Our weather service needs cloud pictures from places where nobody observes the sky. We want a small weather observation satellite that takes television pictures from 700 km up, keeps them, and sends them down when it passes a ground station. Our own technical group will build three a year.

The launcher's last stage lets go of the satellite while turning at 136 rpm. Each orbit lasts 100 minutes, 60 of them in sunlight. The launch hour will be chosen so that the sun never shines on the end that carries the cameras. Stations command on 138 MHz and receive pictures on 235 MHz and beacons on 108 MHz.

The group is an instrument and sheet-metal workshop. It has four fitters and no press dies or casting moulds.

| Need | Target or limit |
|---|---|
| Mass | 135 kg at most |
| Envelope, antennas included | 1,250 mm across, 1,600 mm high |
| Launch load | 10 g, any direction |
| Launcher joint | 220 mm flange with a 15° face for a V clamp band |
| Launcher below the flange | 280 mm across for 100 mm, then 460 mm |
| Turning rate for pictures | 15 rpm at most |
| Wobble | under 1° within an hour of release |
| Pictures | 500 lines; one view at least 1,000 km wide, one at most 125 km |
| Storage | 32 pictures from each camera |
| Power | 24.5 V; 12 W orbit mean, 45 W peak |
| Single failure | losing one camera, store or transmitter leaves one working picture source |
| Handling | nothing live or able to fire before it stands on the launcher |
| Working life | 3 months |
| Cost | €600,000 each, bought equipment included; €15,000 for tooling |

**Design reasoning**

## Can it take pictures while it turns?

A 500-line picture on a 6.35 mm frame has lines 0.0127 mm apart. With the camera parallel to the spin axis, a 1.5 ms exposure at 15 rpm moves the frame's corner by 1.57 rad/s × 0.0015 s × 4.5 mm = 0.011 mm, less than a line. So the satellite can keep a slow spin, which steadies it without power. Two things follow: 136 rpm must come down to about 10, and the body must be balanced about its axis.

## Four choices that set the layout

| Choice | Taken | Rejected, and why |
|---|---|---|
| Body | 18-sided drum, 1,050 mm across flats | A square box filling the 1,250 mm envelope has faces only 884 mm wide and a top of 0.78 m², against 0.87 m². A round shell leaves 1.8 mm under both long edges of a flat 86 mm module. |
| Slowing the spin | two weights thrown out on wires | Small 5 N s rockets at a 0.49 m lever: 217 N m s needs about 88 of them. |
| Recorder | sealed at 1 bar | An open one exposes tape, belt and grease to vacuum for three months. |
| Reels | stacked, 20 mm apart | Side by side, two 136 mm reels need at least 272 mm inside the dome, against 266 mm stacked, with no room yet for capstan and heads. |

Each facet leaves 175 mm between its corner posts. Two modules with their gap take 172.5 mm. The battery sits in the middle, and cameras, recorders, clocks and electronics stand in opposite pairs. Estimated inertias are 16.5 kg m² about the axis and 10 and 12 across it, so the spin is stable. Brass weights in two planes trim what remains, mainly the heavy wide lens.

## Carrying 10 g into a 220 mm flange

At the mass limit, 135 kg × 98 m/s² = 13.2 kN goes into the flange. Eighteen tapered ribs under an 8 mm baseplate bring it in. Taking the mass at 370 mm radius, each rib carries 736 N. Its weakest section is at the 18 mm lightening hole, 165 mm further in. With its 72 mm strip of plate it has about 990 mm³ of section modulus there, so it sees 123 MPa. Its 5052-H32 yields near 190 MPa.

## From 136 rpm to ten

Each 490 g weight has a 20° cone in a matching seat. It is free as soon as it moves, and swings out on about 3.2 m of wire. With the estimated inertia the spin ends near 11 rpm. An inertia 5% higher would leave more than 14 rpm, so inertia is measured before the wires are cut.

Five pairs of rockets restore lost spin. Each pair adds 2 × 5 N s × 0.49 m / 16.5 kg m² = 0.3 rad/s, or 2.9 rpm.

For the wobble, a carriage rolls on each of two outward-bowed rods. Spin centres it with only 0.25 kg × 1.05² × 0.45 m × 0.06 = 7 mN at the end of its travel. The rollers are therefore open and dry-lubricated; grease would hold them.

## Seeing past the antennas

Four lower antennas lean 51° from the axis. At the flange's plane their sleeves pass 146 mm from the axis, clear of the 140 mm adapter. Their tips would stand 43° off the axis of a lens flush with the base, inside the wide lens's 52° half-field. The lens therefore ends 165 mm below the base, where the tips stand at 56°. The command antenna stands on the spin axis for balance. It rises 500 mm; a quarter wave at 138 MHz is 543 mm.

## Tape at one atmosphere

Each recorder is a turned pan under a 1.2 mm spun dome. At 1 bar the dome's 20 mm knuckle sees about 22 MPa (0.1 × 300 × 1.72 / 2.4). A ring presses its thin flange on the seal. Two rollers tilted 8° lift the tape from one reel to the other, and three spring bands between the reels keep it taut.

Tape runs at 1.27 m/s. 32 pictures of 2 s use 81 m of the 122 m, leaving 1.27 m per picture for starting and stopping.

| Motion | Needed | Available |
|---|---|---|
| Capstan | about 0.4 N, the most by which tape tension (1.3 to 1.7 N) differs between its two sides, plus head friction | 0.038 N m / 10 mm = 3.8 N |
| Shutter | for a 1.5 ms exposure, 0.65 m/s across the frame, as the slit and the light at the blade measure 0.98 mm together | 3 N, less 1 N of magnet detent, on 22 g gives about 0.7 m/s after the 2.7 mm run-up, then more |
| Despin catch | about 32 N friction (53 N at 136 rpm × 0.3, where the pin bears on the weight and again where it bears on its seat) | 400 N |

The capstan, reels and rollers run on paired 688 ball bearings.

## Power, leads and plugs

There are 124 modules with 9,380 cells. With the sun square to the side, the worst allowed case, they give 5.7 facets × 4 × 45 mA = 1.03 A. Over the orbit that is 0.62 A, or 15 W at 24.5 V. The base needs no cells, as the sun never reaches it.

Three fused 4 Ah strings carry the dark 40 minutes at about 3% discharge. That is generous, and costs 15.3 kg, but a string can fail.

Leads run in a laced ring above the battery, with keyed plugs at the trays, cameras, recorders and boxed units. Coaxial leads serve the radios. The cover's leads have three-quarter-turn loops, so it lifts 400 mm before its two plugs are pulled. Three props carry it there before anyone reaches under it, as a slipping hoist would drop its 27 kg on his arms. They belong to the workshop's kit: 385 mm lengths of 25 mm square aluminium bar, set under the posts that bear the lifting eyes. Each is held by its middle from outside and screwed down from below the baseplate, through the post's own screw hole. A 3 mm pin on its top, 8 mm long, enters the post's thread. The baseplate ends 11.7 mm outside the screw, so with 2 kN in its M4 screw each foot stands a sideways push of 2,000 × 11.7 / 385 = 61 N at the top. The hoist stays hooked on. There are no hoses.

## Pieces for three satellites a year

With €15,000 for tooling, sheet pieces are cut and bent and solid ones machined. Drill jigs repeat the holes. The dome's mandrel is the one special forming tool.

| Pieces | Material | Process and what it asks |
|---|---|---|
| Baseplate | 6061-T6, 8 mm | laser, then jig-drilled from one side |
| Ribs, side panels, battery tray | 5052-H32 | laser and brake; inside radius equal to thickness |
| Separation ring, recorder pan | 6061-T6 | turned; round sections, holes added after |
| Posts | 6061-T6 bar | sawn and drilled, with a light slot milled in nine; constant outer section |
| Electronics trays, camera bases | 6061-T6 | milled; rounded pocket corners |
| Recorder dome | 5052-H32 | spun; 20 mm knuckle |
| Despin weights, bearing posts, capstan | stainless 303 | turned |
| Antenna insulators | phenolic laminate | turned |
| Rim strap | copper, 0.4 mm | laser, formed at each corner |

Lenses, camera tubes, coils, motors, heads, tape, bearings, cells, batteries, clocks, transmitters, rockets and pin pullers are bought.

## Building and opening it

Ribs and ring go on the baseplate first, then the battery and bench-tested units. The finished cover gets opaque sheets over its cells. It is set on the three props, plugged in, lifted off them and lowered over chamfered lugs. The copper strap closes the seam, so service inside means removing the strap, the despin weights and hooks, and the cover's screws. Antennas and despin gear follow. The flight plug and then the arming plug go in from below, on the launcher.

Each camera base, barrel and baseplate are reamed together. They stay a marked set and are not interchangeable.

## Check against the brief

| Target | Verdict |
|---|---|
| Mass | to be weighed: the model comes to 122.7 kg against 135 kg, but that 9% margin rests partly on assumed weights of bought units |
| Envelope | met: 1,127 mm across the antenna tips against 1,250 mm, 1,417 mm high against 1,600 mm |
| 10 g | ribs 123 MPa by estimate for a load along the axis; sideways load and the whole satellite to be tested |
| Launcher joint and clearance | met: 220 mm, 15°; 146 mm against 140 mm at the flange, and 270 mm against 230 mm where the launcher widens |
| 15 rpm | about 11 rpm expected; to be tested, as it hangs on measured inertia |
| Wobble | to be tested; 7 mN must beat roller friction |
| Views | met: 2 × 700 km × tan 52° / √2 = about 1,270 km wide, against at least 1,000 km, and 700 km × 6.35 / 40 = 111 km, against at most 125 km |
| 500 lines | to be tested for brightness; the smear stays under a line. The blade runs 1.1 mm before the tube's glass and 2.1 mm before the image, where the light of a lens locked at f/4 is 2.1 / 4 = 0.53 mm wide. At 0.7 m/s the 0.45 mm slit takes 0.98 / 0.7 = 1.4 ms to cross it, which smears the corner by 0.010 mm at 15 rpm. A blade 5.1 mm before the image, with a 1.5 mm slit and the lens open at f/1.5, would take 4.9 / 0.7 = 7 ms and smear it by 0.049 mm, about four lines. The narrow slit and the f/4 stop leave only 4% of that light in the wide camera and 6% in the narrow one, so picture brightness has to be tested. The shutter also gains speed across the frame, so exposure is uneven: even at 2 N the blade reaches about 1.3 m/s, which nearly halves it. The camera board must hold the blade's speed after the run-up, and has no worked-out way to do so yet |
| 32 pictures | to be tested: the 122 m of tape is enough if each start and stop together use under 1.27 m |
| Power | to be tested: the array gives 15 W mean before charging losses; the regulator is rated for 2 A × 24.5 V = 49 W, but in the dark the 25.2 V battery leaves it only 0.7 V to work with, so the drop over its transistors, the fuses and the leads at 45 W, or 1.84 A, must be worked out before release |
| Single failure | met for camera, recorder and transmitter, as each of two separate chains has its own; the regulator, control and coupler boards are single |
| Handling | met for battery current to the igniters and all powered units, by two separate plugs, and for the array's leads, which light would make live as far as the flight plug's socket: opaque sheets cover the cells before the cover is plugged in, and stay on until the satellite stands on the launcher. Missed for the leads from the battery, which are live as far as the same socket. Until it stands on the launcher, the strings must stay discharged and shorted. Charging there takes some 14 hours at 0.4 A a string. The maker must say how 21 cells in series are run down unharmed, and how they are then kept shorted has to be worked out. Nor does the model show a shunt across the igniters against static or radio pickup; they need one until the arming plug goes in |
| Three months | to be tested; there are no heaters, so temperatures need a vacuum test |
| Cost | not shown, as nothing is costed; cut-and-bent sheet, drill jigs and a single mandrel serve it. Before release, bought equipment, material and hours must be summed against €600,000, and jigs and mandrel against €15,000 |
| Radio frequencies | not shown: the match of the short whip at 138 MHz, and of the lower antennas at 235 and 108 MHz, is still to be worked out and measured |

## Live battery leads

The model that follows has no means yet of running the strings down and shorting them. That holds up its release.

design.py (build123d, millimetres) builds the pieces and their assembly, and ends with product, the parts list, where each made piece names the folder of its shop programs. Part 1 of 4:

FILE: design.py
"""TIROS I weather satellite: a spinning drum with two television cameras and two tape recorders."""

from collections import defaultdict
from functools import cache
from math import acos, asin, atan, atan2, cos, degrees, hypot, radians, sin, tan

from build123d import *


# ---- Drum. Heights count from the underside of the baseplate, bearings from +x.
FACETS, APOTHEM, HEIGHT = 18, 525, 483
LIFT = 434
STEP = 360 / FACETS
HALF = radians(STEP / 2)
CORNERS = [k * STEP for k in range(FACETS)]
MIDDLES = [a + STEP / 2 for a in CORNERS]
PITCH = {2: 0.4, 3: 0.5, 4: 0.7, 5: 0.8, 6: 1}  # metric coarse threads
CLEAR = {2: 2.4, 3: 3.4, 4: 4.5, 5: 5.5, 6: 6.6}
RIVET_PLAY, LEAD_IN = 0.1, 0.5

# ---- Cover
POST_W, POST_D, POST_LINE = 10, 20, 521  # screws and rivets stand on POST_LINE
POST_FACE = (APOTHEM - POST_W / 2 * sin(HALF)) / cos(HALF)
POST_RIVETS, EYE_SCREWS = (45, 200, 430, 460), (415, 445)
PANEL_T, PANEL_FLANGE, TOP_T = 1, 17, 3
PANEL_W = 2 * (POST_FACE * sin(HALF) - POST_W / 2 * cos(HALF))
BAND_SCREW_Z, BOND_FACET, BOND_AT = 55, 310, (-78, 50)
TOP_RIBS, TOP_RIB_R, TOP_RIB_W, TOP_RIB_H, TOP_RIB_T = CORNERS[::2], (58, 505), 20, 30, 1.5
TOP_RIVETS, HUB_RIVET, HUB_D, HUB_T = (110, 300, 485), 70, 170, 1.5
EYES, EYE_AT, EYE_OUTER, EYE_INNER, EYE_COLLAR = (20, 140, 260), (516, -16), 28, 16, 16
EYE_BLOCK, EYE_LEG = (20, 32, 75), (8, 15)
STRAP_Z, STRAP_W, STRAP_T, RIM_RADIUS, STRAPS = 2, 17, 0.4, 25, (110, 230, 350)
WIRE_Z, WIRE_D = (72, 80), 1.5
GUIDE_Z, GUIDE_W, GUIDE_H, GUIDE_LUG, GUIDE_T = sum(WIRE_Z) / 2, 9, 14, 4, 0.5

# ---- Solar array: five cells overlap in a shingle, and a module is four shingles wide
CELL_W, CELL_STEP, CELL_T, CELLS = 19.5, 9, 0.45, 5
COLUMNS, COLUMN_PITCH, SHINGLE_PITCH = 4, 21.3, 48.2
MODULE_W, MODULE_T, MODULE_GAP = 86, 0.8, 0.5
MODULE_PITCH, ARRAY_Z, TOP_TURN = MODULE_W + MODULE_GAP, 284, 20
LAND_EDGE, WINDOW_D, WINDOWS = 1.05, 22, {4: (12, 37), 2: (20, 13), 1: (0, 13)}  # by length: off the middle and in from the end, clear of the ribs
MODULE_SIZES = {"": 4, "Half ": 2, "Short ": 1}
TOP_RUNS = [  # each row from front to back: where a run starts, and its modules' lengths in shingles
    [(-96, 4)],
    [(-200, 2), (-96, 4), (103, 4)],
    [(-398, 4, 4), (12, 4, 4)],
    [(-456, 2, 4), (-145, 4, 4), (254, 4)],
    [(-502, 4), (-294, 4), (-92, 4), (115, 4, 4)],
    [(-517, 4, 4), (-119, 2), (23, 4), (231, 4, 1)],
    [(-517, 2, 4), (-216, 4), (23, 2), (131, 4, 4)],
    [(-501, 4, 4), (-101, 4), (101, 4), (309, 4)],
    [(-447, 4), (-241, 4, 4), (166, 4, 2)],
    [(-398, 4, 4), (12, 4, 4)],
    [(-296, 4), (-96, 4), (103, 4)],
    [(-96, 4)],
]
TOP_FILLERS = (142, 457)  # one short module lies crosswise in each of four corners

# ---- Sun sensors, behind every second corner strip
SUN_CORNERS, SUN_Z, SUN_SCREWS = CORNERS[::2], 320, 150
SUN_MASK, MASK_SCREWS, SUN_SLIT = (9, 178, 0.8), 168, (1.2, 124)
SUN_SLOT, SUN_HOUSING, SUN_POCKET, SUN_CELL, SUN_LEAD = (6, 132), (14, 166, 10), (10, 136, 5), (8, 120, 1), (3.5, -63)

# ---- Base
PLATE_T = 8
RIB_R, RIB_DEPTH, RIB_TIP, RIB_FLANGE, RIB_TAB, RIB_T = (104, 490), 52, 16, 20, 41, 2.5  # for 10 g at launch; each butts against the ring
RIB_RIVETS, RIB_LINE, RIB_HOLES = (120, 168, 240, 320, 400, 475), 12, ((205, 18), (280, 14), (355, 10))
RING_BORE, RING_WALL, RING_COLLAR, COLLAR_T, RING_NECK = 92, 104, 145, 8, 100  # radii
RING_FOOT, RING_H, RING_LIP, CLAMP_ANGLE = 110, 105, 4, 15  # takes the launcher's V clamp band
RING_SCREWS, RING_RIVETS, RING_PORT, SWITCHES, SWITCH_R = MIDDLES[::2], (128, 139), (30, 24, 16), (134, 314), 133
LUG_T, LUG_FOOT, LUG_STEM, LUG_PLAY, LUG_CHAMFER = 8, (148, 14), (24, 58), 0.3, 3  # the lowered cover slides down their chamfers, and each band screw draws its skin flat onto one
LUG_LINE, LUG_SCREWS = APOTHEM - PANEL_T - LUG_PLAY - LUG_T / 2, (-65, -39, -13, 13, 39, 65)

# ---- Antennas
WHIP_D, WHIP_TOP, WHIP_BELOW, WHIP_THREAD = 5, 500, 28, 72  # on the spin axis, where balance needs it
FOOT_FLANGE, FOOT_BODY, FOOT_THREAD, FOOT_BORE = (42, 2), (28, 20), (16, 14), 9
INSULATOR = (26, 8, 12, 16)  # diameter and height of its drum, then of its cone's top
ANTENNAS, ANTENNA_LEAN, ANTENNA_APEX, ANTENNA_SEAT = (25, 115, 205, 295), 51, 28, 112
SOCKET_D, SOCKET_L, SOCKET_THREAD, SOCKET_FLOOR, SOCKET_BORE = 20, 30, (12, 8), 6, 7
SLEEVE_D, SLEEVE_WALL, SLEEVE_END = 14, 2, 365
BUSH_L, BUSH_SEAT, GLUE_GAP = 12, 10.2, 0.1
ROD_D, ROD_INSIDE, ROD_BEYOND = 5, 36, 210

# ---- Spin rockets and despin gear, in a facet's frame: x outward, y along it
ROCKET_FACETS = [a + b for b in (110, 290) for a in (0, 20, 40, 60, 80)]
ROCKET_AT, ROCKET_D, ROCKET_L, ROCKET_TAIL = (498, 76, -26), 14, 62, 12
ROCKET_CANT = 20  # outward, so that each jet passes 60 clear of the next rocket
HOLDER, HOLDER_SCREWS = (22, 12, 36), 12
DESPIN_FACETS, WINDOW_Y, WINDOW_Z = (10, 190), -46, 46
WEIGHT, WEIGHT_GAP, WEIGHT_FLATS, WEIGHT_TURN = (48, 22), 0.5, 46, 14  # 490 g each bring 136 rpm down to 10
CONE_D, CONE_L, CONE_ANGLE, TERMINAL, TERMINAL_Z = 42, 31, 20, (-31, 49), 8
SEAT, SEAT_X, SEAT_SCREWS = (24, 40, 62), 502, 28
PULLER_HEAD, PULLER_NOSE, PULLER_PIN, PULLER_REACH, PULLER_STROKE, THROW = (14, 14), (10, 26), 5, 40, 12, 150
HOOK_FACETS, HOOK, HOOK_TURN, PRONG_L, PRONG_GAP, PRONG_ANGLE, THROAT = (350, 170), (8, 15, 10), 10, 8, 3, 75, 2.1  # takes 550 N into a rim lug
HORIZON_FACET, HORIZON_Y, HORIZON_D, HORIZON_L = 50, -46, 24, 70

# ---- What stands on the baseplate: bearings, then radius. Pairs lie opposite each other.
CAMERAS, CAMERA_R = (250, 70), 420  # wide angle, then narrow angle
RECORDERS, RECORDER_R, RECORDER_TURN = (340, 160), 335, -10
STACKS, STACK_R = (290, 110, 210, 30), 370
CLOCKS, CLOCK_R, CLOCK = CAMERAS, 268, (100, 130, 120)
TRANSMITTERS, TRANSMITTER_R, TRANSMITTER = (268, 88), 420, (100, 70, 90)
STEPPER_AT, STEPPER = ((51,), 335), (50, 44, 45)
UNIT_EAR, UNIT_FOOT = 14, 5
DAMPERS, BATTERY_TURN = (310, 130), 70
GROUND_PORTS = (400, (230, 50))  # sockets under the baseplate, for the flight plug and the arming plug
GROMMETS, GROMMET_HOLE = ((400, 310), (400, 130), (235, 30)), 14
TRIMS, TRIM_R, TRIM, TRIM_SCREWS = (74, 89), 498, (24, 60, 52), 40  # weights in two planes balance the wide lens
UPPER_TRIMS, UPPER_TRIM = (220, 300), (28, 54, 22)

# ---- Cameras: z up from the baseplate's top, x along the shutter
BARREL_D, BARREL_BORE, BARREL_FLANGE, BARREL_L, HOOD_L, BARREL_TAPER = 102, 90, (126, 6), 146, 36, (98, 36)
LENS_END, LENS_RING, LENS_SCREWS, LENS_SCREW_Z = -173, (104, 11), (29, 119, 209, 299), -134
NARROW_LENS, C_MOUNT = (56, 70), (25.4, 0.794, 4)  # C mount: 1 inch x 32, image 17.53 behind the shoulder
CAMERA_BASE_T, CAMERA_TONGUE, CAMERA_SCREWS = 15, (100, 36), (57, (60, 120, 240, 300))  # its thickness brings the shutter close before the tube's glass
CAMERA_TOP = BARREL_FLANGE[1] + CAMERA_BASE_T
CAMERA_DOWELS, FOCUS_SHIM = (57, (90, 270)), (26, 37, 0.5)  # each shim is chosen and lapped on the collimator, to focus its camera
LENS_SHOULDER = BARREL_FLANGE[1] - FOCUS_SHIM[2]
CHANNEL, BLADE_T, BLADE_W, BLADE_X, SLIT, SHUTTER_STROKE, STOP_X = (16.5, 0.6, 62), 0.4, 16, (-62, 54), (0.45, 9), 12.7, -33
BLADE_BEND, DOWEL_GRIP, DOWEL_PLAY = 4 * BLADE_T, 0.02, 0.03
DETENT, DETENT_X, DETENT_WINDOW = (8, 3), -55, 11  # a magnet under a window in the blade draws it to the nearer stop with about 1 N
COIL, FIELD, COIL_Z, FIELD_X, COIL_BRACKET, BRACKET_SCREWS = (19, 24), (25, 26), 13.5, 61, (10, 32, 26), 22
COIL_CORE, COIL_GAP, COIL_WALL, COIL_SHAFT, FIELD_SCREWS = 10, 0.3, 8, (4, 38), 16  # its own shaft guides the coil in its field
TUBE_HOUSING, TUBE_FLANGE, TUBE_SCREWS = (54, 44, 93), (76, 10), (33, (50, 130, 230, 310))
TUBE_DOWELS = [(STOP_X, 0), (0, TUBE_SCREWS[0])]  # the first is also the shutter's stop
TUBE_SEAT, YOKE_L, VIDICON, TARGET_RING = 5, 74, (12.7, 86), (15, 4)
YOKE_RING, YOKE_GAP = 20.75, 2  # a squeezed O-ring holds yoke and tube against their seat
YOKE_SCREWS = (25, 65)
CONTACT_BEARING, CONTACT_Z, CONTACT_SLOT = 270, TUBE_SEAT - 1.3, (4, 3.5)  # high on the target ring, so that its hexagon turns clear of the base
CAP_SPIGOT, CAP_H, CAP_ROOM, CAP_TOP, CAP_SCREWS = TUBE_HOUSING[2] - TUBE_SEAT - YOKE_L - YOKE_GAP, 36, 30, 8, (60, 180, 300)

# ---- Tape recorders: z up from the baseplate's top, the reels' axis at the origin
PAN_R, PAN_WALL, PAN_H, PAN_FLANGE, PAN_RIM, LEG_D = 127, 5, 51, 155, 12, 11
SEAL_R, SEAL_CORD, SEAL_GROOVE = 140, 2.5, (3.4, 1.9)
FLANGE_LINE, DOME_SCREWS, HOLD_DOWNS = 149, [10 + a for a in range(0, 360, 30) if a % 90 != 30], range(40, 400, 90)
DOME_R, DOME_H, DOME_T, DOME_CROWN, DOME_CORNER, DOME_BEND, CLAMP_T = 133, 90, 1.2, 300, 20, 3, 6  # holds 1 bar
PAN_PORT, PRESSURE_PORT, PORT_Z = 190, 215, 21
DECK_T, DECK_R, DECK_FLAT, DECK_CORNERS, DECK_LINE = 6, 132, 108, (10, 130, 250), 126.5
DECK_TOP = PAN_H + DECK_T
DECK_WINDOWS = ((-68, -10, 44), (38, -52, 44), (32, 34, 44))
REEL_R, REEL_CORE, REEL_RIM, REEL_HUB, REEL_W, REEL_WEB, REEL_CHEEK = 68, 50, 46, 14, 13, 4, 1.5
REEL_Z, REEL_PITCH, SPOKES, SPOKE_W = DECK_TOP + 12, 20, (0, 120, 240), 14
TAPE_W, TAPE_T, PACK_R = 9.5, 0.2, 57  # 122 m, half on each reel; drawn thicker than its 0.04
TAPE_Z = (REEL_Z + REEL_W / 2, REEL_Z + REEL_PITCH + REEL_W / 2)
SPRING_R, SPRING_DRUM, SPRING_COIL, SPRING_W, SPRING_T, SPRING_WRAP, SPRING_EYE = 32, 18, 25.5, 6, 0.1, -70, 3  # the tape asks for 20.5 turns, or 2.2 m of each 2.6 m band
ROLLER_D, ROLLER_FLANGE, ROLLER_X, ROLLER_TILT, STUD_SHOULDER = 22, 25, 84, 8, 4
STUDS, POST_FLATS = (13, 7), 13  # the M5 ends of the reel post and the roller studs
TAPE_Y = REEL_PITCH / tan(radians(ROLLER_TILT)) - PACK_R  # the tilted rollers lift the tape from one reel to the other
CAPSTAN_D, CAPSTAN_CORE, CAPSTAN_W, CAPSTAN_HOUSING, CAPSTAN_FLANGE, CAPSTAN_SCREWS = 20, 16, 15, 24, (40, 4), (16, (0, 120, 240))
CAPSTAN_AT = (-PACK_R + (CAPSTAN_D + TAPE_T) / 2, TAPE_Y - (CAPSTAN_D + TAPE_T) / 2)
FLYWHEEL_D, PULLEY_D, BELT_Z, BELT_W, BELT_T, HUB_SCREW_Z = 60, 12, 37, 6, 0.1, 46  # 6000 rpm gives 1.27 m/s
MOTOR_AT, MOTOR, MOTOR_PILOT, MOTOR_SHAFT, MOTOR_SCREWS = (-35, -90), (44.5, 48), (16, 2), (5, 25), (16, (90, 210, 330))
GUIDE_BLOCK, GUIDE_SCREWS = (20, -56, 86), (-10, 45)
HEAD, HEADS_X, END_POST = (14, 16, 14), (-8, 22), (52, 6, 46)
HEAD_PUSH, POST_PUSH = 4, 3  # they stand into the tape's run, so that it presses on them

# ---- Wobble dampers: x is the radius
TRACK_R, TRACK_APEX, TRACK_Z, TRACK_END, TRACK_D = 2100, 450, 200, 27, 6  # the bow is tuned to the wobble
TRACK_HALF = degrees(148 / TRACK_R)
BUFFER, BUFFER_BORE, TRACK_POST, MAST_Y = (14, 10), TRACK_D - 0.4, (14, 45), -35
MAST_X, MAST_H, MAST_T, MAST_BEND, MAST_FOOT, MAST_FLANGE, MAST_SCREWS = (420, 490), 380, 5, 7.5, 36, 30, ((436, 26), (462, 26))
CARRIAGE, CARRIAGE_SLOT, CARRIAGE_X, CAGE_X, WHEELS = (50, 20, 46), (40, 10.4), 5, 25, (21.3, 28)
WHEEL, WHEEL_ROOT = (5, 17, 8), 15  # track roller LFR 50/5-6: bore, outside, width
DAMPER_SWING = TRACK_HALF - degrees(atan(CARRIAGE[2] / 2 / TRACK_R))

# ---- Battery, electronics and harness
F_CELL, F_PITCH, STRING, STRINGS = (33, 91), 34, (3, 7), 3
BATTERY = (STRINGS * STRING[0] * F_PITCH + 2, STRING[1] * F_PITCH + 2)
BATTERY_TRAY_T, BATTERY_WALL, PAD_T, BATTERY_LID_T = 2, 60, 2, 6
BATTERY_RODS = [(x * F_PITCH, y * F_PITCH) for x, y in ((-3.5, -2.5), (-3.5, 2.5), (3.5, -2.5), (3.5, 2.5), (-0.5, 0.5), (0.5, -0.5))]
BATTERY_ROD_L, STACK_ROD_L = 120, 220
FUSE, FUSE_EAR, FUSES = (30, 10, 12), (10, 3), [((k - 1) * STRING[0] * F_PITCH + 6, 113) for k in range(STRINGS)]  # on the lid, beside each plus tag
FUSE_SCREWS = [(x - (FUSE[0] + FUSE_EAR[0]) / 2, y) for x, y in FUSES]
COVER_PLATE, COVER_PORTS, COVER_SCREWS = (104, 30, 6), (-20, 20), [(-45, 0), (45, 0)]  # the cover's two plugs go in here, above the lid
BATTERY_TOP = BATTERY_TRAY_T + 2 * PAD_T + F_CELL[1] + BATTERY_LID_T
TRAY, TRAY_ROOM, TRAY_WELL, TRAY_FLOOR, TRAY_LEDGE, TRAY_CORNER, TRAY_RODS, LID_T = (200, 140, 50), (184, 130), (160, 100), 4, 10, 17, (182, 122), 4
BOARD, BOARD_SCREWS, TRAY_PORTS, TRAY_PORT_Z, HEADER_X = (150, 120, 1.6), (136, 112), (-30, 30), 30, -66
RECEIVERS = ("Receiver", "Second receiver")
BOARDS = [("Recorder", "Sweep", "Camera", receiver) for receiver in RECEIVERS] + [("Regulator", "Control", "Modulator", "Beacon"), ("Coupler", "Sensor", "Modulator", "Beacon")]
TO_220, PASS_Y = (16, 10, 5), (-33, -11, 11, 33)  # with its insulating pad; the regulator has four along its tray's wall
PORT_THREAD, PORT_BACK, PLUG_END = (16, 8), 14, 44  # M16 x 1
LOOM_R, LOOM_D, CLIPS, CLIP_T, CLIP_W, CLIP_SCREW = 95, 24, (-22, 66, 114, 158, 246, 294), 1.5, 12, 19


# ======== Shared features
UP = (Align.CENTER, Align.CENTER, Align.MIN)
DOWN = (Align.CENTER, Align.CENTER, Align.MAX)
FLIP = Rot(180, 0, 0)
ALONG_X, ALONG_Y = Rot(0, 90, 0), Rot(-90, 0, 0)  # turn a piece's z onto x or y


def polar(radius, bearing):
    return radius * cos(radians(bearing)), radius * sin(radians(bearing))


def grid(x, y):
    return [(i * x / 2, j * y / 2) for i in (-1, 1) for j in (-1, 1)]


def section(*points):
    """The half section of a turned piece, as (radius, height)."""
    with BuildSketch(Plane.XZ, mode=Mode.PRIVATE) as sketch:
        with BuildLine():
            Polyline(*points, close=True)
        make_face()
    return sketch.sketch


def flange(start, end, leg, t, angle=90, radius=None):
    """The section of a bend (inner radius t, if none is given) and its leg, rising on the right of the line from start to end."""
    along, radius = (Vector(end) - Vector(start)).normalized(), radius or t
    plane = Plane(origin=end, x_dir=(along.Y, -along.X, 0), z_dir=-along)
    with BuildSketch(plane, mode=Mode.PRIVATE) as sketch:
        with BuildLine():
            outer = CenterArc((0, radius + t), radius + t, -90, angle)
            inner = CenterArc((0, radius + t), radius, -90, angle)
            Polyline(outer @ 1, outer @ 1 + (outer % 1) * leg, inner @ 1 + (outer % 1) * leg, inner @ 1)
            Line(outer @ 0, inner @ 0)
        make_face()
    return sketch.sketch


def holes(places, d, depth=None, sink=None):
    """Holes that run down from their places: through, or to a depth. sink: across a 90 degree countersink."""
    with Locations(*places):
        Cylinder(d / 2, depth or 200, align=DOWN, mode=Mode.SUBTRACT)
        if sink:
            Cone(d / 2, sink / 2, (sink - d) / 2, align=DOWN, mode=Mode.SUBTRACT)


def tapped(places, d, depth, pitch=None):
    """Blind threads, each drilled three pitches deeper."""
    pitch = pitch or PITCH[d]
    holes(places, d, depth)
    holes(places, d - pitch, depth + 3 * pitch)


def at_height(z, points):
    return [Pos(*p, z) for p in points]


def from_below(z, points):
    return [Pos(*p, z) * FLIP for p in points]


def drum_outline(apothem, radius):
    with BuildSketch(mode=Mode.PRIVATE) as sketch:
        RegularPolygon(apothem / cos(HALF), FACETS)
        fillet(sketch.vertices(), radius)
    return sketch.sketch


# ======== Standard parts
SCREW_HEADS = {  # across and high
    "ISO4762": {2: (3.8, 2), 3: (5.5, 3), 4: (7, 4), 5: (8.5, 5)},
    "ISO7380": {3: (5.7, 1.65), 4: (7.6, 2.2), 5: (9.5, 2.75)},
    "ISO10642": {3: (6.72, 1.86), 4: (8.96, 2.48), 5: (11.2, 3.1)},
}
KEYS = {"ISO4762": {2: 1.5, 3: 2.5, 4: 3, 5: 4}, "ISO7380": {3: 2, 4: 2.5, 5: 3}, "ISO10642": {3: 2, 4: 2.5, 5: 3}, "ISO4026": {3: 1.5, 4: 2}}
NUTS = {"ISO4032 M4": (4, 7, 3.2), "ISO7040 M5": (5, 8, 4.7), "ISO4035 M16x1.5": (16, 24, 8)}
JOURNAL, SHOULDER, SEAT_D, BEARING_W = 8, 10.6, 16, 5  # ball bearing 688: bore, over the inner ring, outside, width
FLUSH_HEAD = 1.8  # a flush rivet's head, in diameters


@cache
def make_screw(standard, d, length):
    across, high = SCREW_HEADS.get(standard, {}).get(d, (d, 0))
    top = 0 if standard == "ISO10642" else high
    with BuildPart() as screw:
        Cylinder(d / 2, length, align=DOWN)
        chamfer(screw.edges().sort_by(Axis.Z)[0], 0.12 * d)
        if standard == "ISO4762":
            Cylinder(across / 2, high, align=UP)
        elif standard == "ISO7380":
            revolve(section((0, 0), (across / 2, 0), (across / 2, 0.15 * high), (0.42 * across, 0.55 * high), (0.24 * across, high), (0, high)), Axis.Z)
        elif standard == "ISO10642":
            Cone(d / 2, across / 2, high, align=DOWN)
        with BuildSketch(Plane.XY.offset(top)):
            RegularPolygon(KEYS[standard][d] / 2, 6, major_radius=False)
        extrude(amount=-0.45 * d, mode=Mode.SUBTRACT)
    return screw.part


@cache
def make_nut(name):
    d, flats, high = NUTS[name]
    with BuildPart() as nut:
        with BuildSketch():
            RegularPolygon(flats / 2, 6, major_radius=False)
            Circle(d / 2, mode=Mode.SUBTRACT)
        extrude(amount=high)
        if name.startswith("ISO7040"):  # the collar round its nylon ring
            revolve(section((d / 2, high), (0.75 * d, high), (0.64 * d, high + 0.3 * d), (d / 2, high + 0.3 * d)), Axis.Z)
    return nut.part


@cache
def make_rivet(d, grip, flush=False):
    head, high = 0.875 * d, 0.6 * d
    top = [((FLUSH_HEAD * d) / 2, 0), (0, 0)] if flush else [(head, 0), (0.65 * head, 0.7 * high), (0, high)]
    neck = -(FLUSH_HEAD - 1) * d / 2 if flush else 0
    with BuildPart() as rivet:
        revolve(section((0, -grip - high), (0.65 * head, -grip - 0.7 * high), (head, -grip), (d / 2, -grip), (d / 2, neck), *top), Axis.Z)
    return rivet.part


@cache
def make_ring(bore, outside, high):
    with BuildPart() as ring:
        with BuildSketch():
            Circle(outside / 2)
            Circle(bore / 2, mode=Mode.SUBTRACT)
        extrude(amount=high)
    return ring.part


@cache
def make_pin(d, length, align=UP):
    with BuildPart() as pin:
        Cylinder(d / 2, length, align=align)
        chamfer(pin.edges().filter_by(GeomType.CIRCLE), 0.1 * d)
    return pin.part


# ======== Cover
POST_L = HEIGHT - TOP_T - PLATE_T


@cache
def make_side_panel(window=None):
    """x across the facet, y up from the baseplate's underside, z inward from the outer face."""
    bend = 90 + STEP / 2
    edge = PANEL_W / 2 - 2 * PANEL_T * tan(radians(bend / 2))
    low, high = PLATE_T, PLATE_T + POST_L
    with BuildPart() as panel:
        with BuildSketch():
            with Locations((0, low + POST_L / 2)):
                Rectangle(2 * edge, POST_L)
            with Locations((0, BAND_SCREW_Z)):
                Circle(CLEAR[5] / 2, mode=Mode.SUBTRACT)
            with Locations(*[(-k * WINDOWS[4][0], ARRAY_Z + k * (WINDOWS[4][1] + MODULE_GAP / 2)) for k in (-1, 1)]):  # behind its four modules
                with GridLocations(MODULE_PITCH, 1, 2, 1):
                    Circle(WINDOW_D / 2, mode=Mode.SUBTRACT)
            if window == "despin":
                with Locations((-WINDOW_Y, WINDOW_Z)):
                    Circle(CONE_D / 2 + 1, mode=Mode.SUBTRACT)
            if window == "bonding":
                with Locations((-BOND_AT[0], BOND_AT[1])):
                    Circle(CLEAR[4] / 2, mode=Mode.SUBTRACT)
            if window == "horizon":
                with Locations((-HORIZON_Y, WINDOW_Z)):
                    Circle(HORIZON_D / 2, mode=Mode.SUBTRACT)
        extrude(amount=PANEL_T)
        for side, start, end in ((1, low, high), (-1, high, low)):
            extrude(flange((side * edge, start), (side * edge, end), PANEL_FLANGE, PANEL_T, bend), POST_L)
            rivet_line = Pos(side * PANEL_W / 2, 0, 0) * Rot(0, -side * STEP / 2, 0) * Pos(side, 0, POST_FACE - POST_LINE)
            holes([rivet_line * Pos(0, z) * Rot(0, side * 90, 0) for z in POST_RIVETS], 4 + RIVET_PLAY, 4)
    return panel.part


@cache
def make_corner_post(sun=False):
    """x outward from its outer face, z up from the baseplate's underside."""
    line = POST_LINE - POST_FACE
    with BuildPart() as post:
        with BuildSketch(Plane.XY.offset(PLATE_T)):
            Rectangle(POST_D, POST_W, align=(Align.MAX, Align.CENTER))
        extrude(amount=POST_L)
        holes([Pos(line, POST_W / 2, z) * ALONG_Y for z in POST_RIVETS], 4 + RIVET_PLAY)
        tapped(from_below(PLATE_T, [(line, 0)]), 4, 12)
        tapped(at_height(PLATE_T + POST_L, [(line, 0)]), 3, 8)
        tapped([Pos(0, 0, GUIDE_Z) * ALONG_X], 3, 7)
        if sun:
            with BuildSketch(Plane.YZ):
                with Locations((0, SUN_Z)):
                    SlotOverall(SUN_SLOT[1], SUN_SLOT[0], rotation=90)
            extrude(amount=-POST_D, mode=Mode.SUBTRACT)
            holes([Pos(0, 0, SUN_Z + k * SUN_SCREWS / 2) * ALONG_X for k in (-1, 1)], CLEAR[3])
            tapped([Pos(0, 0, SUN_Z + k * MASK_SCREWS / 2) * ALONG_X for k in (-1, 1)], 2, 6)
        else:
            tapped([Pos(-POST_D, 0, z) * Rot(0, -90, 0) for z in EYE_SCREWS], 4, 10)
    return post.part


def flat(bearing, *points):
    """Points of a frame that is turned to a bearing, in the drum's own x and y."""
    return [tuple(Vector(p).rotate(Axis.Z, bearing))[:2] for p in points]


@cache
def make_top_panel():
    with BuildPart() as panel:
        extrude(drum_outline(APOTHEM, RIM_RADIUS), -TOP_T)
        holes([Pos(polar(POST_LINE, a)) for a in CORNERS], CLEAR[3], sink=SCREW_HEADS["ISO10642"][3][0])
        holes([Pos(polar(r, a)) for a in TOP_RIBS for r in TOP_RIVETS], 3 + RIVET_PLAY, sink=3 * FLUSH_HEAD)
        holes([Pos(*flat(a, EYE_AT)) for a in EYES], CLEAR[6])
        holes([Pos(p.position.X, p.position.Y) for p in TOP_WINDOWS], WINDOW_D)
        holes([Pos()], FOOT_THREAD[0] + 0.5)
    return panel.part


@cache
def make_top_rib():
    """A channel: x is the radius, the web lies on z = 0."""
    inner, outer = TOP_RIB_R
    edge, leg = TOP_RIB_H / 2 - 2 * TOP_RIB_T, TOP_RIB_W - 2 * TOP_RIB_T
    with BuildPart() as rib:
        with BuildSketch():
            with Locations(((inner + outer) / 2, 0)):
                Rectangle(outer - inner, 2 * edge)
        extrude(amount=TOP_RIB_T)
        extrude(flange((outer, edge), (inner, edge), leg, TOP_RIB_T), outer - inner)
        extrude(flange((inner, -edge), (outer, -edge), leg, TOP_RIB_T), outer - inner)
        holes([Pos(r, TOP_RIB_H / 2, RIB_LINE) * ALONG_Y for r in TOP_RIVETS], 3 + RIVET_PLAY, 2)
        holes([Pos(HUB_RIVET, -TOP_RIB_H / 2, RIB_LINE) * Rot(90, 0, 0)], 3 + RIVET_PLAY, 2)
    return rib.part


@cache
def make_top_hub():
    with BuildPart() as hub:
        with BuildSketch():
            Circle(HUB_D / 2)
            Circle(HUB_D / 4, mode=Mode.SUBTRACT)
            with Locations(*[polar(HUB_RIVET, a) for a in TOP_RIBS]):
                Circle((3 + RIVET_PLAY) / 2, mode=Mode.SUBTRACT)
        extrude(amount=-HUB_T)
    return hub.part


@cache
def make_eye_block():
    """An angle behind the post and along its side; x outward from the post's inner face."""
    (depth, width, height), (leg, notch) = EYE_BLOCK, EYE_LEG
    with BuildPart() as block:
        with BuildSketch():
            with Locations((-leg, POST_W / 2 + PANEL_T)):
                Rectangle(depth, width, align=(Align.MIN, Align.MAX))
            with Locations((0, POST_W / 2 + PANEL_T)):
                Rectangle(depth, notch, align=(Align.MIN, Align.MAX), mode=Mode.SUBTRACT)
        extrude(amount=-height)
        tapped([Pos(EYE_AT[0] - POST_FACE + POST_D, EYE_AT[1])], 6, 12)
        holes([Pos(0, 0, z - HEIGHT + TOP_T) * ALONG_X for z in EYE_SCREWS], CLEAR[4])
    return block.part


@cache
def make_lifting_eye():
    with BuildPart() as eye:
        Cylinder(3, 13, align=DOWN)
        revolve(section((0, 0), (EYE_COLLAR / 2, 0), (EYE_COLLAR / 2, 2), (1.5, 5), (0, 5)), Axis.Z)
        with Locations(Pos(0, 0, 1 + EYE_OUTER / 2) * Rot(90, 0, 0)):
            Torus((EYE_OUTER + EYE_INNER) / 4, (EYE_OUTER - EYE_INNER) / 4)
    return eye.part


@cache
def make_rim_strap():
    """A third of the copper strap that bonds the cover to the base; it starts in the middle of a facet."""
    span, far = 360 / len(STRAPS), 3 * APOTHEM
    with BuildPart() as strap:
        with BuildSketch():
            add(drum_outline(APOTHEM + STRAP_T, RIM_RADIUS + STRAP_T), rotation=STEP / 2)
            add(drum_outline(APOTHEM, RIM_RADIUS), rotation=STEP / 2, mode=Mode.SUBTRACT)
            with Locations(polar(0.3, span / 2)):
                Polygon((0, 0), (far, 0), polar(far, span), align=None, mode=Mode.INTERSECT)
        extrude(amount=STRAP_W)
    return strap.part


@cache
def make_wire_guide():
    edge = GUIDE_H / 2 - 2 * GUIDE_T
    with BuildPart() as guide:
        with BuildSketch():
            Rectangle(GUIDE_W, 2 * edge)
            Circle(CLEAR[3] / 2, mode=Mode.SUBTRACT)
        extrude(amount=GUIDE_T)
        for side in (1, -1):
            extrude(flange((side * GUIDE_W / 2, side * edge), (-side * GUIDE_W / 2, side * edge), GUIDE_LUG - 2 * GUIDE_T, GUIDE_T), GUIDE_W)
    return guide.part


# ======== Solar array
def shingle_places(rows):
    """Column by column in series: each column runs back the way its neighbour came."""
    return [((c - (COLUMNS - 1) / 2) * COLUMN_PITCH, way * (r - (rows - 1) / 2) * SHINGLE_PITCH, way) for c in range(COLUMNS) for way in [(-1) ** c] for r in range(rows)]


def string_ends(rows):
    """Minus and plus: the middles of the two lands that lie bare beyond the first and the last shingle."""
    return [(k * (COLUMNS - 1) * COLUMN_PITCH / 2, LAND_EDGE - rows * SHINGLE_PITCH / 2) for k in (-1, 1)]


def module_window(rows):
    """Here the skin is open behind the board, for its header and its blocking diode."""
    return WINDOWS[rows][0], WINDOWS[rows][1] - rows * SHINGLE_PITCH / 2


@cache
def make_module_board(rows):
    with BuildPart() as board:
        Box(MODULE_W, rows * SHINGLE_PITCH, MODULE_T, align=UP)
    return board.part


@cache
def make_shingle():
    start = -CELLS * CELL_STEP / 2
    teeth = [p for k in range(CELLS) for p in ((start + k * CELL_STEP, 2 * CELL_T), (start + (k + 1) * CELL_STEP, CELL_T))]
    with BuildPart() as shingle:
        with BuildSketch(Plane.YZ):
            Polygon((start, 0), (-start, 0), *reversed(teeth), align=None)
        extrude(amount=CELL_W / 2, both=True)
    return shingle.part


@cache
def make_cell_string(rows):
    places, shingle = shingle_places(rows), make_shingle()
    with BuildPart() as string:
        with Locations(*[Pos(x, y) * Rot(0, 0, 90 - 90 * way) for x, y, way in places]):
            add(shingle)
        with BuildSketch():  # the soldered tabs between shingles
            for (x0, y0, way), (x1, y1, _) in zip(places, places[1:]):
                with Locations(((x0 + x1) / 2, (y0 + y1) / 2 + (way * 2 * CELL_STEP if x0 != x1 else 0))):
                    Rectangle(2, 4)
            with Locations(*[(x, y + 0.5) for x, y in string_ends(rows)]):  # and those at its two ends
                Rectangle(2, 2)
        extrude(amount=CELL_T / 2)
    return string.part


# ======== Sun sensors: y is upright, z outward
@cache
def make_sun_mask():
    with BuildPart() as mask:
        with BuildSketch():
            RectangleRounded(*SUN_MASK[:2], 1)
            SlotOverall(SUN_SLIT[1], SUN_SLIT[0], rotation=90, mode=Mode.SUBTRACT)
            with GridLocations(1, SUN_SCREWS, 1, 2):
                Circle(CLEAR[3] / 2, mode=Mode.SUBTRACT)
            with GridLocations(1, MASK_SCREWS, 1, 2):
                Circle(CLEAR[2] / 2, mode=Mode.SUBTRACT)
        extrude(amount=SUN_MASK[2])
    return mask.part


@cache
def make_sun_housing():
    with BuildPart() as housing:
        Box(*SUN_HOUSING, align=DOWN)
        with BuildSketch():
            RectangleRounded(*SUN_POCKET[:2], 3.5)
        extrude(amount=-SUN_POCKET[2], mode=Mode.SUBTRACT)
        holes([Pos(0, k * SUN_SCREWS / 2) for k in (-1, 1)], 3)
        holes([Pos(0, SUN_LEAD[1])], SUN_LEAD[0])  # for the cell's leads
    return housing.part


@cache
def make_block(*size):
    with BuildPart() as block:
        Box(*size, align=UP)
    return block.part


# ======== Base
@cache
def make_base_rib():
    """x is the radius, y down from the baseplate; the web lies on z = 0."""
    (inner, outer), edge, leg = RIB_R, 2 * RIB_T, RIB_FLANGE - 2 * RIB_T
    foot = RIB_DEPTH - edge
    with BuildPart() as rib:
        with BuildSketch():
            Polygon((inner, edge), (outer, edge), (outer, RIB_TIP), (inner + RIB_TAB + 4, foot - 2), (inner + RIB_TAB, foot - 2), (inner + RIB_TAB, foot), (inner, foot), align=None)
            for r, d in RIB_HOLES:
                with Locations((r, edge + 8 + d / 2)):
                    Circle(d / 2, mode=Mode.SUBTRACT)
        extrude(amount=RIB_T)
        extrude(flange((inner, edge), (outer, edge), leg, RIB_T), outer - inner)
        extrude(flange((inner + RIB_TAB, foot), (inner, foot), leg, RIB_T), RIB_TAB)
        holes([Pos(r, 0, RIB_LINE) * Rot(90, 0, 0) for r in RIB_RIVETS], 4 + RIVET_PLAY, RIB_T)
        holes([Pos(r, RIB_DEPTH, RIB_LINE) * ALONG_Y for r in RING_RIVETS], 4 + RIVET_PLAY, RIB_T)
    return rib.part


def antenna_seat(bearing):
    """On the ring's cone, with z along the antenna."""
    return Rot(0, 0, bearing) * Pos(ANTENNA_APEX, 0, 0) * Rot(0, 180 - ANTENNA_LEAN, 0) * Pos(0, 0, ANTENNA_SEAT)


@cache
def make_separation_ring():
    seat, slope = antenna_seat(0).position, tan(radians(ANTENNA_LEAN))
    under, lip = -RIB_DEPTH - COLLAR_T, RING_LIP - RING_H
    with BuildPart() as ring:
        revolve(section(
            (RING_BORE, 0), (RING_WALL, 0), (RING_WALL, -RIB_DEPTH), (RING_COLLAR, -RIB_DEPTH), (RING_COLLAR, under),
            (seat.X + (under - seat.Z) / slope, under), (RING_NECK, seat.Z - (seat.X - RING_NECK) * slope),
            (RING_NECK, lip + (RING_FOOT - RING_NECK) * tan(radians(CLAMP_ANGLE))), (RING_FOOT, lip), (RING_FOOT, -RING_H), (RING_BORE, -RING_H)), Axis.Z)
        tapped([Pos(polar((RING_BORE + RING_WALL) / 2, a)) for a in RING_SCREWS], 5, 12)
        holes(at_height(-RIB_DEPTH, [p for a in CORNERS for p in flat(a, *[(r, RIB_LINE) for r in RING_RIVETS])]), 4 + RIVET_PLAY, COLLAR_T)
        holes(at_height(-RIB_DEPTH, [polar(SWITCH_R, a) for a in SWITCHES]), 10, COLLAR_T)
        holes([Rot(0, 0, RING_PORT[0]) * Pos(RING_WALL, 0, -RING_PORT[1]) * ALONG_X], RING_PORT[2], 20)
        seats = [antenna_seat(a) for a in ANTENNAS]
        tapped(seats, SOCKET_THREAD[0], SOCKET_THREAD[1] + 2, pitch=1)
        holes(seats, SOCKET_BORE, 40)
    return ring.part


@cache
def make_rim_lug():
    """y is upright from the baseplate, z outward."""
    with BuildPart() as lug:
        with BuildSketch() as outline:
            Rectangle(*LUG_FOOT, align=(Align.CENTER, Align.MIN))
            Rectangle(*LUG_STEM, align=(Align.CENTER, Align.MIN))
            fillet(outline.vertices().filter_by(lambda v: v.Y > 1), 5)
        extrude(amount=LUG_T / 2, both=True)
        chamfer(lug.edges().group_by(Axis.Z)[-1].filter_by(lambda e: e.center().Y > 1), LUG_CHAMFER)
        holes([Pos(0, BAND_SCREW_Z - PLATE_T, LUG_T / 2)], 5)
        tapped([Pos(x, 0) * Rot(90, 0, 0) for x in LUG_SCREWS], 4, 10)
    return lug.part


# ======== Antennas
@cache
def make_whip_foot():
    (flange_d, flange_h), (body_d, body_h), (thread, length) = FOOT_FLANGE, FOOT_BODY, FOOT_THREAD
    with BuildPart() as foot:
        revolve(section(
            (FOOT_BORE / 2, -length), (thread / 2 - 1, -length), (thread / 2, 1 - length), (thread / 2, -TOP_T), (thread / 2 - 1.2, -TOP_T), (thread / 2 - 1.2, 0),
            (flange_d / 2, 0), (flange_d / 2, flange_h), (body_d / 2, flange_h), (body_d / 2, body_h - 1), (body_d / 2 - 1, body_h), (FOOT_BORE / 2, body_h)), Axis.Z)
    return foot.part


@cache
def make_whip_insulator():
    (drum_d, drum_h, tip_d, tip_h), bore = INSULATOR, WHIP_D / 2 + 0.1
    stem, end = FOOT_BORE / 2 - 0.05, -FOOT_BODY[1] - FOOT_THREAD[1] + 1
    with BuildPart() as insulator:
        revolve(section((bore, end), (stem - LEAD_IN, end), (stem, end + LEAD_IN), (stem, 0), (drum_d / 2, 0), (drum_d / 2, drum_h), (tip_d / 2, tip_h), (bore, tip_h)), Axis.Z)
    return insulator.part


def make_whip_washer():
    return make_ring(WHIP_D + 0.2, FOOT_THREAD[0], 3)


@cache
def make_rod(d, length):
    with BuildPart() as rod:
        Cylinder(d / 2, length, align=UP)
        chamfer(rod.edges().filter_by(GeomType.CIRCLE), LEAD_IN)
    return rod.part


@cache
def make_antenna_socket():
    (thread, length), bore, cup = SOCKET_THREAD, SOCKET_BORE / 2, SLEEVE_D / 2 + 0.05
    with BuildPart() as socket:
        revolve(section(
            (bore, -length), (thread / 2 - 0.7, -length), (thread / 2, 0.7 - length), (thread / 2, -2), (thread / 2 - 0.8, -2), (thread / 2 - 0.8, 0),
            (SOCKET_D / 2, 0), (SOCKET_D / 2, SOCKET_L - 1), (SOCKET_D / 2 - 1, SOCKET_L), (cup + LEAD_IN, SOCKET_L), (cup, SOCKET_L - LEAD_IN),
            (cup, SOCKET_FLOOR), (bore, SOCKET_FLOOR)), Axis.Z)
    return socket.part


@cache
def make_antenna_sleeve():
    length = SLEEVE_END - SOCKET_FLOOR
    with BuildPart() as sleeve:
        Cylinder(SLEEVE_D / 2, length, align=UP)
        holes([Pos(0, 0, length)], SLEEVE_D - 2 * SLEEVE_WALL, length)
        holes([Pos(0, 0, length), FLIP], BUSH_SEAT, BUSH_L)
    return sleeve.part


@cache
def make_antenna_bush():
    bore, outside = (ROD_D + GLUE_GAP) / 2, (BUSH_SEAT - GLUE_GAP) / 2
    with BuildPart() as bush:
        revolve(section((bore, 0), (outside - LEAD_IN, 0), (outside, 1), (outside, BUSH_L), (bore, BUSH_L)), Axis.Z)
    return bush.part


# ======== Spin rockets and despin gear
@cache
def make_rocket():
    """z points forward; the nozzle is at the back."""
    r, back = ROCKET_D / 2 - 0.05, ROCKET_TAIL - ROCKET_L
    with BuildPart() as rocket:
        revolve(section((0, back + 8), (4.5, back), (5.5, back), (3.5, back + 9), (r, back + 14), (r, ROCKET_TAIL - 3), (4, ROCKET_TAIL - 3), (4, ROCKET_TAIL), (0, ROCKET_TAIL)), Axis.Z)
    return rocket.part


@cache
def make_rocket_holder():
    """Hangs from z = 0; the rocket lies along y."""
    centre = Pos(0, 0, ROCKET_AT[2])
    with BuildPart() as holder:
        Box(*HOLDER, align=DOWN)
        holes([centre * Pos(0, HOLDER[1] / 2) * ALONG_Y], ROCKET_D)
        holes([centre * Pos(HOLDER[0] / 2, 0) * ALONG_X], 4, HOLDER[0] / 2)
        tapped([Pos(k * HOLDER_SCREWS / 2, 0) for k in (-1, 1)], 4, 12)
    return holder.part


def cone_radius(out):
    """Of a despin weight's cone and of its seat, so far outside the wall."""
    return CONE_D / 2 + out * tan(radians(CONE_ANGLE))


@cache
def make_despin_weight():
    """z points out of the wall, x along its wire. The cone comes free at once, so the weight can swing away on a taut wire."""
    r, proud = WEIGHT[0] / 2, WEIGHT[1]
    with BuildPart() as weight:
        revolve(section((0, -CONE_L), (cone_radius(-CONE_L), -CONE_L), (cone_radius(WEIGHT_GAP), WEIGHT_GAP), (r, WEIGHT_GAP), (r, proud - 2), (r - 2, proud), (0, proud)), Axis.Z)
        with BuildSketch():  # flats for the terminal's nuts
            with GridLocations(WEIGHT_FLATS + 5, 1, 2, 1):
                Rectangle(5, WEIGHT[0])
        extrude(amount=proud, mode=Mode.SUBTRACT)
        holes([Pos(r, 0, TERMINAL_Z) * ALONG_X], CLEAR[4])
        holes([Rot(0, 0, -WEIGHT_TURN) * Pos(0, r, SEAT_X - APOTHEM) * ALONG_Y], PULLER_PIN + 0.2)
    return weight.part


def make_wire_terminal():
    """Swaged onto the wire; two nuts draw the wire just taut, to 10 N, and lock it."""
    return make_pin(4, TERMINAL[1] - TERMINAL[0])


def seat_blank(size):
    with BuildPart(mode=Mode.PRIVATE) as block:
        Box(*size, align=UP)
        tapped(from_below(0, [(0, k * SEAT_SCREWS / 2) for k in (-1, 1)]), 4, 10)
    return block.part


@cache
def make_despin_seat():
    blank, centre, r, nose = seat_blank(SEAT), WINDOW_Z - PLATE_T, PULLER_NOSE[0] / 2 + 0.25, PULLER_NOSE[1] - PLATE_T + 1
    with BuildPart() as seat:
        add(blank)
        with Locations(Pos(0, 0, centre) * ALONG_X):
            Cone(*[cone_radius(SEAT_X - APOTHEM + k * SEAT[0] / 2) for k in (-1, 1)], SEAT[0], mode=Mode.SUBTRACT)
        revolve(section((0, 0), (r, 0), (r, nose), (0, nose + 0.6 * r)), Axis.Z, mode=Mode.SUBTRACT)  # drilled for the puller's nose
        holes([FLIP], PULLER_PIN + 0.3, centre)
    return seat.part


@cache
def make_horizon_bracket():
    blank, centre = seat_blank(SEAT), WINDOW_Z - PLATE_T
    with BuildPart() as bracket:
        add(blank)
        holes([Pos(SEAT[0] / 2, 0, centre) * ALONG_X], HORIZON_D + 0.1)
        holes([Pos(0, 0, SEAT[2])], 4, SEAT[2] - centre)
    return bracket.part


@cache
def make_horizon_sensor():
    r = HORIZON_D / 2
    with BuildPart() as sensor:
        revolve(section((0, -3), (r - 3, -3), (r - 2, 0), (r, 0), (r, 10 - HORIZON_L), (5, 10 - HORIZON_L), (5, -HORIZON_L), (0, -HORIZON_L)), Axis.Z)
    return sensor.part


PISTON_Z = PULLER_STROKE + 1


@cache
def make_puller_body():
    with BuildPart() as body:
        with BuildSketch():
            RegularPolygon(PULLER_HEAD[0] / 2, 6, major_radius=False)
        extrude(amount=-PULLER_HEAD[1])
        Cylinder(PULLER_NOSE[0] / 2, PULLER_NOSE[1], align=UP)
        holes([Pos(0, 0, PULLER_NOSE[1])], PULLER_PIN + 0.06, PULLER_NOSE[1] - PISTON_Z)
        holes([Pos(0, 0, PISTON_Z + 3)], 7.06, PULLER_STROKE + 3)
    return body.part


@cache
def make_puller_pin():
    tip, r = PULLER_REACH, PULLER_PIN / 2
    with BuildPart() as pin:
        revolve(section((0, PISTON_Z), (3.5, PISTON_Z), (3.5, PISTON_Z + 3), (r, PISTON_Z + 3), (r, tip - 1), (r - 1, tip), (0, tip)), Axis.Z)
    return pin.part


@cache
def make_despin_hook():
    """x outward from the wall. The prong points away from the wire, whose eye stays in the throat until the wire stands radial."""
    proud, back, root = HOOK[0], -HOOK[0], HOOK[1] - HOOK[0]
    tip = (PRONG_GAP + PRONG_L / tan(radians(PRONG_ANGLE)), root + PRONG_L)
    with BuildPart() as hook:
        with BuildSketch() as outline:
            Polygon((0, back), (proud, back), (proud, tip[1]), tip, (PRONG_GAP, root), (0, root), align=None)
            fillet(outline.vertices().sort_by_distance((PRONG_GAP, root))[0], THROAT)
            fillet(outline.vertices().group_by(Axis.Y)[-1], 1)
            fillet(outline.vertices().sort_by_distance((proud, back))[0], 3)
        extrude(amount=HOOK[2] / 2, both=True)
        holes([Pos(proud, 0, 0) * ALONG_X], CLEAR[5])
    return hook.part


@cache
def make_separation_switch():
    with BuildPart() as switch:
        Cylinder(5, COLLAR_T + 6, align=UP)
        with BuildSketch():
            RegularPolygon(6.5, 6, major_radius=False)
        extrude(amount=-14)
        Cylinder(2.5, RING_H - RIB_DEPTH - COLLAR_T + 4, align=DOWN)
    return switch.part


# ======== Cameras
def circle_of(radius, bearings):
    return [polar(radius, a) for a in bearings]


def radial(radius, z, bearings):
    """Places on a round wall, with z outward."""
    return [Rot(0, 0, a) * Pos(radius, 0, z) * ALONG_X for a in bearings]


@cache
def make_barrel(wide):
    r, bore, (flange_d, flange_t) = BARREL_D / 2, BARREL_BORE / 2, BARREL_FLANGE
    nose = [(r, BARREL_TAPER[1] - BARREL_L), (BARREL_TAPER[0] / 2, -BARREL_L), (bore, -BARREL_L)] if wide else [(r, 1 - HOOD_L), (r - 1, -HOOD_L), (bore, -HOOD_L)]
    with BuildPart() as barrel:
        revolve(section((bore, flange_t), (flange_d / 2, flange_t), (flange_d / 2, 0), (r, 0), *nose), Axis.Z)
        holes(at_height(flange_t, circle_of(*CAMERA_SCREWS)), CLEAR[5], flange_t)
        holes(at_height(flange_t, circle_of(*CAMERA_DOWELS)), 4 + DOWEL_PLAY, flange_t)
        if wide:
            holes(radial(r, LENS_SCREW_Z, LENS_SCREWS), 4, 8)
    return barrel.part


def lens_mount():
    shoulder = LENS_SHOULDER
    return (20, shoulder - 12), (20, shoulder), (C_MOUNT[0] / 2, shoulder), (C_MOUNT[0] / 2, shoulder + C_MOUNT[2]), (8, shoulder + C_MOUNT[2]), (8, shoulder), (0, shoulder)


@cache
def make_wide_lens():
    r, body = LENS_RING[0] / 2, BARREL_BORE / 2 - 0.2
    with BuildPart() as lens:
        revolve(section(
            (0, LENS_END + 10), (r - 6, LENS_END + 10), (r - 6, LENS_END), (r, LENS_END), (r, LENS_END + LENS_RING[1]), (body, -BARREL_L - 3),
            (body, -BARREL_L + 36), (28, -70), (28, -30), *lens_mount()), Axis.Z)
    return lens.part


@cache
def make_narrow_lens():
    r, end = NARROW_LENS[0] / 2, -NARROW_LENS[1]
    with BuildPart() as lens:
        revolve(section((0, end + 10), (r - 6, end + 10), (r - 6, end), (r, end), (r, end + 30), (r - 3, end + 33), (r - 3, -16), *lens_mount()), Axis.Z)
    return lens.part


@cache
def make_front_glass(outside):
    r = outside / 2 - 6
    with BuildPart() as glass:
        with BuildSketch(Plane.XZ):
            with BuildLine():
                Polyline((0, 1), (0, 10), (r, 10), (r, 8))
                TangentArc((0, 1), (r, 8), tangent=(1, 0))
            make_face()
        revolve(axis=Axis.Z)
    return glass.part


BRACKET_X = FIELD_X + FIELD[1] + COIL_BRACKET[0] / 2
DETENT_DEPTH = CHANNEL[1] + DETENT[1] + 0.1


def shutter_channel():
    width, _, end = CHANNEL
    with BuildSketch(mode=Mode.PRIVATE) as sketch:
        with Locations((end, 0)):
            RectangleRounded(140, width, 5.5, align=(Align.MAX, Align.CENTER))
    return sketch.sketch

@cache
def make_camera_base():
    """Its top face is z = 0."""
    with BuildPart() as base:
        with BuildSketch() as outline:
            Circle(BARREL_FLANGE[0] / 2)
            Rectangle(*CAMERA_TONGUE, align=(Align.MIN, Align.CENTER))
            fillet(outline.vertices().filter_by(lambda v: 10 < v.X < CAMERA_TONGUE[0] - 1), 10)
            fillet(outline.vertices().group_by(Axis.X)[-1], 3)
        extrude(amount=-CAMERA_BASE_T)
        extrude(shutter_channel(), -CHANNEL[1], mode=Mode.SUBTRACT)
        holes([Pos()], C_MOUNT[0])
        holes([Pos(p) for p in circle_of(*CAMERA_SCREWS)], CLEAR[5])
        holes([Pos(p) for p in circle_of(*TUBE_SCREWS)], 3)
        holes([Pos(BRACKET_X, k * BRACKET_SCREWS / 2) for k in (-1, 1)], CLEAR[3])
        holes([Pos(p) for p in TUBE_DOWELS], 3 - DOWEL_GRIP)
        holes([Pos(p) for p in circle_of(*CAMERA_DOWELS)], 4 + DOWEL_PLAY)
        holes([Pos(DETENT_X, 0)], DETENT[0] + GLUE_GAP, DETENT_DEPTH)
    return base.part


BLADE_Z = 0.1 - CHANNEL[1]


@cache
def make_shutter_blade():
    start, end = BLADE_X[0], BLADE_X[1] - BLADE_BEND - BLADE_T
    with BuildPart() as blade:
        with BuildSketch():
            with Locations((start, 0)):
                Rectangle(end - start, BLADE_W, align=(Align.MIN, Align.CENTER))
            with Locations((SHUTTER_STROKE / 2, 0)):
                Rectangle(*SLIT, mode=Mode.SUBTRACT)
            with Locations((STOP_X + SHUTTER_STROKE / 2, 0)):
                RectangleRounded(SHUTTER_STROKE + 3, 3.8, 1, mode=Mode.SUBTRACT)
            with Locations((DETENT_X + SHUTTER_STROKE / 2, 0)):
                RectangleRounded(SHUTTER_STROKE, DETENT_WINDOW, 1, mode=Mode.SUBTRACT)
        extrude(amount=BLADE_T)
        extrude(flange((end, -BLADE_W / 2), (end, BLADE_W / 2), COIL_Z + 4, BLADE_T, radius=BLADE_BEND), BLADE_W)
        holes([Pos(BLADE_X[1], 0, COIL_Z - BLADE_Z) * ALONG_X], CLEAR[3], 1)
    return blade.part


@cache
def make_shutter_field():
    """z runs from its open end to its back."""
    with BuildPart() as field:
        Cylinder(FIELD[0] / 2, FIELD[1], align=UP)
        holes([FLIP], COIL[0] + 2 * COIL_GAP, FIELD[1] - COIL_WALL)
        with Locations((0, 0, BLADE_X[1] + COIL_WALL + 1 - FIELD_X)):
            Cylinder(COIL_CORE / 2, FIELD[1] - COIL_WALL, align=UP)
        holes([FLIP], COIL_SHAFT[0] + 0.06)
        holes(at_height(FIELD[1], [(k * FIELD_SCREWS / 2, 0) for k in (-1, 1)]), 3, 7)
    return field.part


@cache
def make_shutter_coil():
    with BuildPart() as coil:
        Cylinder(COIL[0] / 2, COIL[1], align=UP)
        holes([Pos(0, 0, COIL[1])], COIL_CORE + 2 * COIL_GAP, COIL[1] - COIL_WALL)
        with Locations((0, 0, COIL_WALL)):
            Cylinder(COIL_SHAFT[0] / 2, COIL_SHAFT[1], align=UP)
        holes([FLIP], 3, 7)
    return coil.part


@cache
def make_coil_bracket():
    with BuildPart() as bracket:
        Box(*COIL_BRACKET, align=UP)
        holes([Pos(COIL_BRACKET[0] / 2, 0, COIL_Z) * ALONG_X], COIL_SHAFT[0] + 1)
        holes([Pos(COIL_BRACKET[0] / 2, 0, COIL_Z + k * FIELD_SCREWS / 2) * ALONG_X for k in (-1, 1)], CLEAR[3])
        tapped(from_below(0, [(0, k * BRACKET_SCREWS / 2) for k in (-1, 1)]), 3, 9)
    return bracket.part


@cache
def make_tube_housing():
    (outside, bore, length), (flange_d, flange_t) = TUBE_HOUSING, TUBE_FLANGE
    with BuildPart() as housing:
        revolve(section((bore / 2, 0), (flange_d / 2, 0), (flange_d / 2, flange_t), (outside / 2, flange_t), (outside / 2, length), (bore / 2 + LEAD_IN, length), (bore / 2, length - LEAD_IN)), Axis.Z)
        holes(at_height(flange_t, circle_of(*TUBE_SCREWS)), CLEAR[3], flange_t)
        holes(at_height(flange_t, TUBE_DOWELS), 3 + DOWEL_PLAY, flange_t)
        holes(radial(outside / 2, length - CAP_SPIGOT / 2, CAP_SCREWS), CLEAR[3], 6)
        holes([p for z in YOKE_SCREWS for p in radial(outside / 2, z, [180])] + radial(flange_d / 2, CONTACT_Z, [CONTACT_BEARING]), 4, flange_d / 4)
    return housing.part


@cache
def make_tube_seat():
    r, recess, floor = TUBE_HOUSING[1] / 2 - 0.1, TARGET_RING[0] / 2 + 0.1, TUBE_SEAT - TARGET_RING[1]
    with BuildPart() as seat:
        revolve(section((5, 0), (r - LEAD_IN, 0), (r, LEAD_IN), (r, TUBE_SEAT), (recess, TUBE_SEAT), (recess, floor), (5, floor)), Axis.Z)
        with BuildSketch(Plane.XY.offset(TUBE_SEAT)):
            Rectangle(CONTACT_SLOT[0], TUBE_HOUSING[1])
        extrude(amount=-CONTACT_SLOT[1], mode=Mode.SUBTRACT)
    return seat.part


@cache
def make_target_contact():
    """z outward from the housing's flange; its plunger is drawn pushed in by the target ring."""
    with BuildPart() as contact:
        Cylinder(2, (TUBE_FLANGE[0] - TUBE_HOUSING[1]) / 2 - 1, align=DOWN)
        Cylinder(1, (TUBE_FLANGE[0] - TARGET_RING[0]) / 2, align=DOWN)
        Cylinder(1.5, 8, align=UP)
        with BuildSketch():
            RegularPolygon(2.75, 6, major_radius=False, rotation=30)
        extrude(amount=4)
    return contact.part


@cache
def make_vidicon():
    with BuildPart() as tube:
        Cylinder(VIDICON[0] / 2, VIDICON[1], align=UP)
        Cylinder(TARGET_RING[0] / 2, TARGET_RING[1], align=UP)
    return tube.part


@cache
def make_tube_socket():
    with BuildPart() as socket:
        revolve(section((0, 0), (VIDICON[0] / 2, 0), (VIDICON[0] / 2, -5), (8, -5), (8, 8), (0, 8)), Axis.Z)
    return socket.part


@cache
def make_tube_cap():
    r, spigot, room, port = TUBE_HOUSING[0] / 2, TUBE_HOUSING[1] / 2 - 0.05, CAP_ROOM / 2, PORT_THREAD[0] / 2
    with BuildPart() as cap:
        revolve(section(
            (room, -CAP_SPIGOT), (spigot - LEAD_IN, -CAP_SPIGOT), (spigot, LEAD_IN - CAP_SPIGOT), (spigot, 0), (r, 0), (r, CAP_H - 2), (r - 2, CAP_H),
            (port, CAP_H), (port, CAP_H - CAP_TOP), (room, CAP_H - CAP_TOP)), Axis.Z)
        holes(radial(spigot, -CAP_SPIGOT / 2, CAP_SCREWS), 3, 8)
    return cap.part


# ======== Tape recorders
SPAN = 2 * BEARING_W + REEL_W  # over a pair of bearings and the spacer between them
HEAD_Y, HEAD_Z = TAPE_Y - HEAD_PUSH + TAPE_T / 2 + HEAD[1] / 2, TAPE_Z[1] - HEAD[2] / 2
END_POST_AT = (END_POST[0], TAPE_Y - POST_PUSH + TAPE_T / 2 + END_POST[1] / 2)
INCLINE = Pos(ROLLER_X, -PACK_R, TAPE_Z[0]) * Rot(ROLLER_TILT, 0, 0)  # the tape climbs along its y
CLIMB, TURN_R = REEL_PITCH / sin(radians(ROLLER_TILT)), (ROLLER_D + TAPE_T) / 2
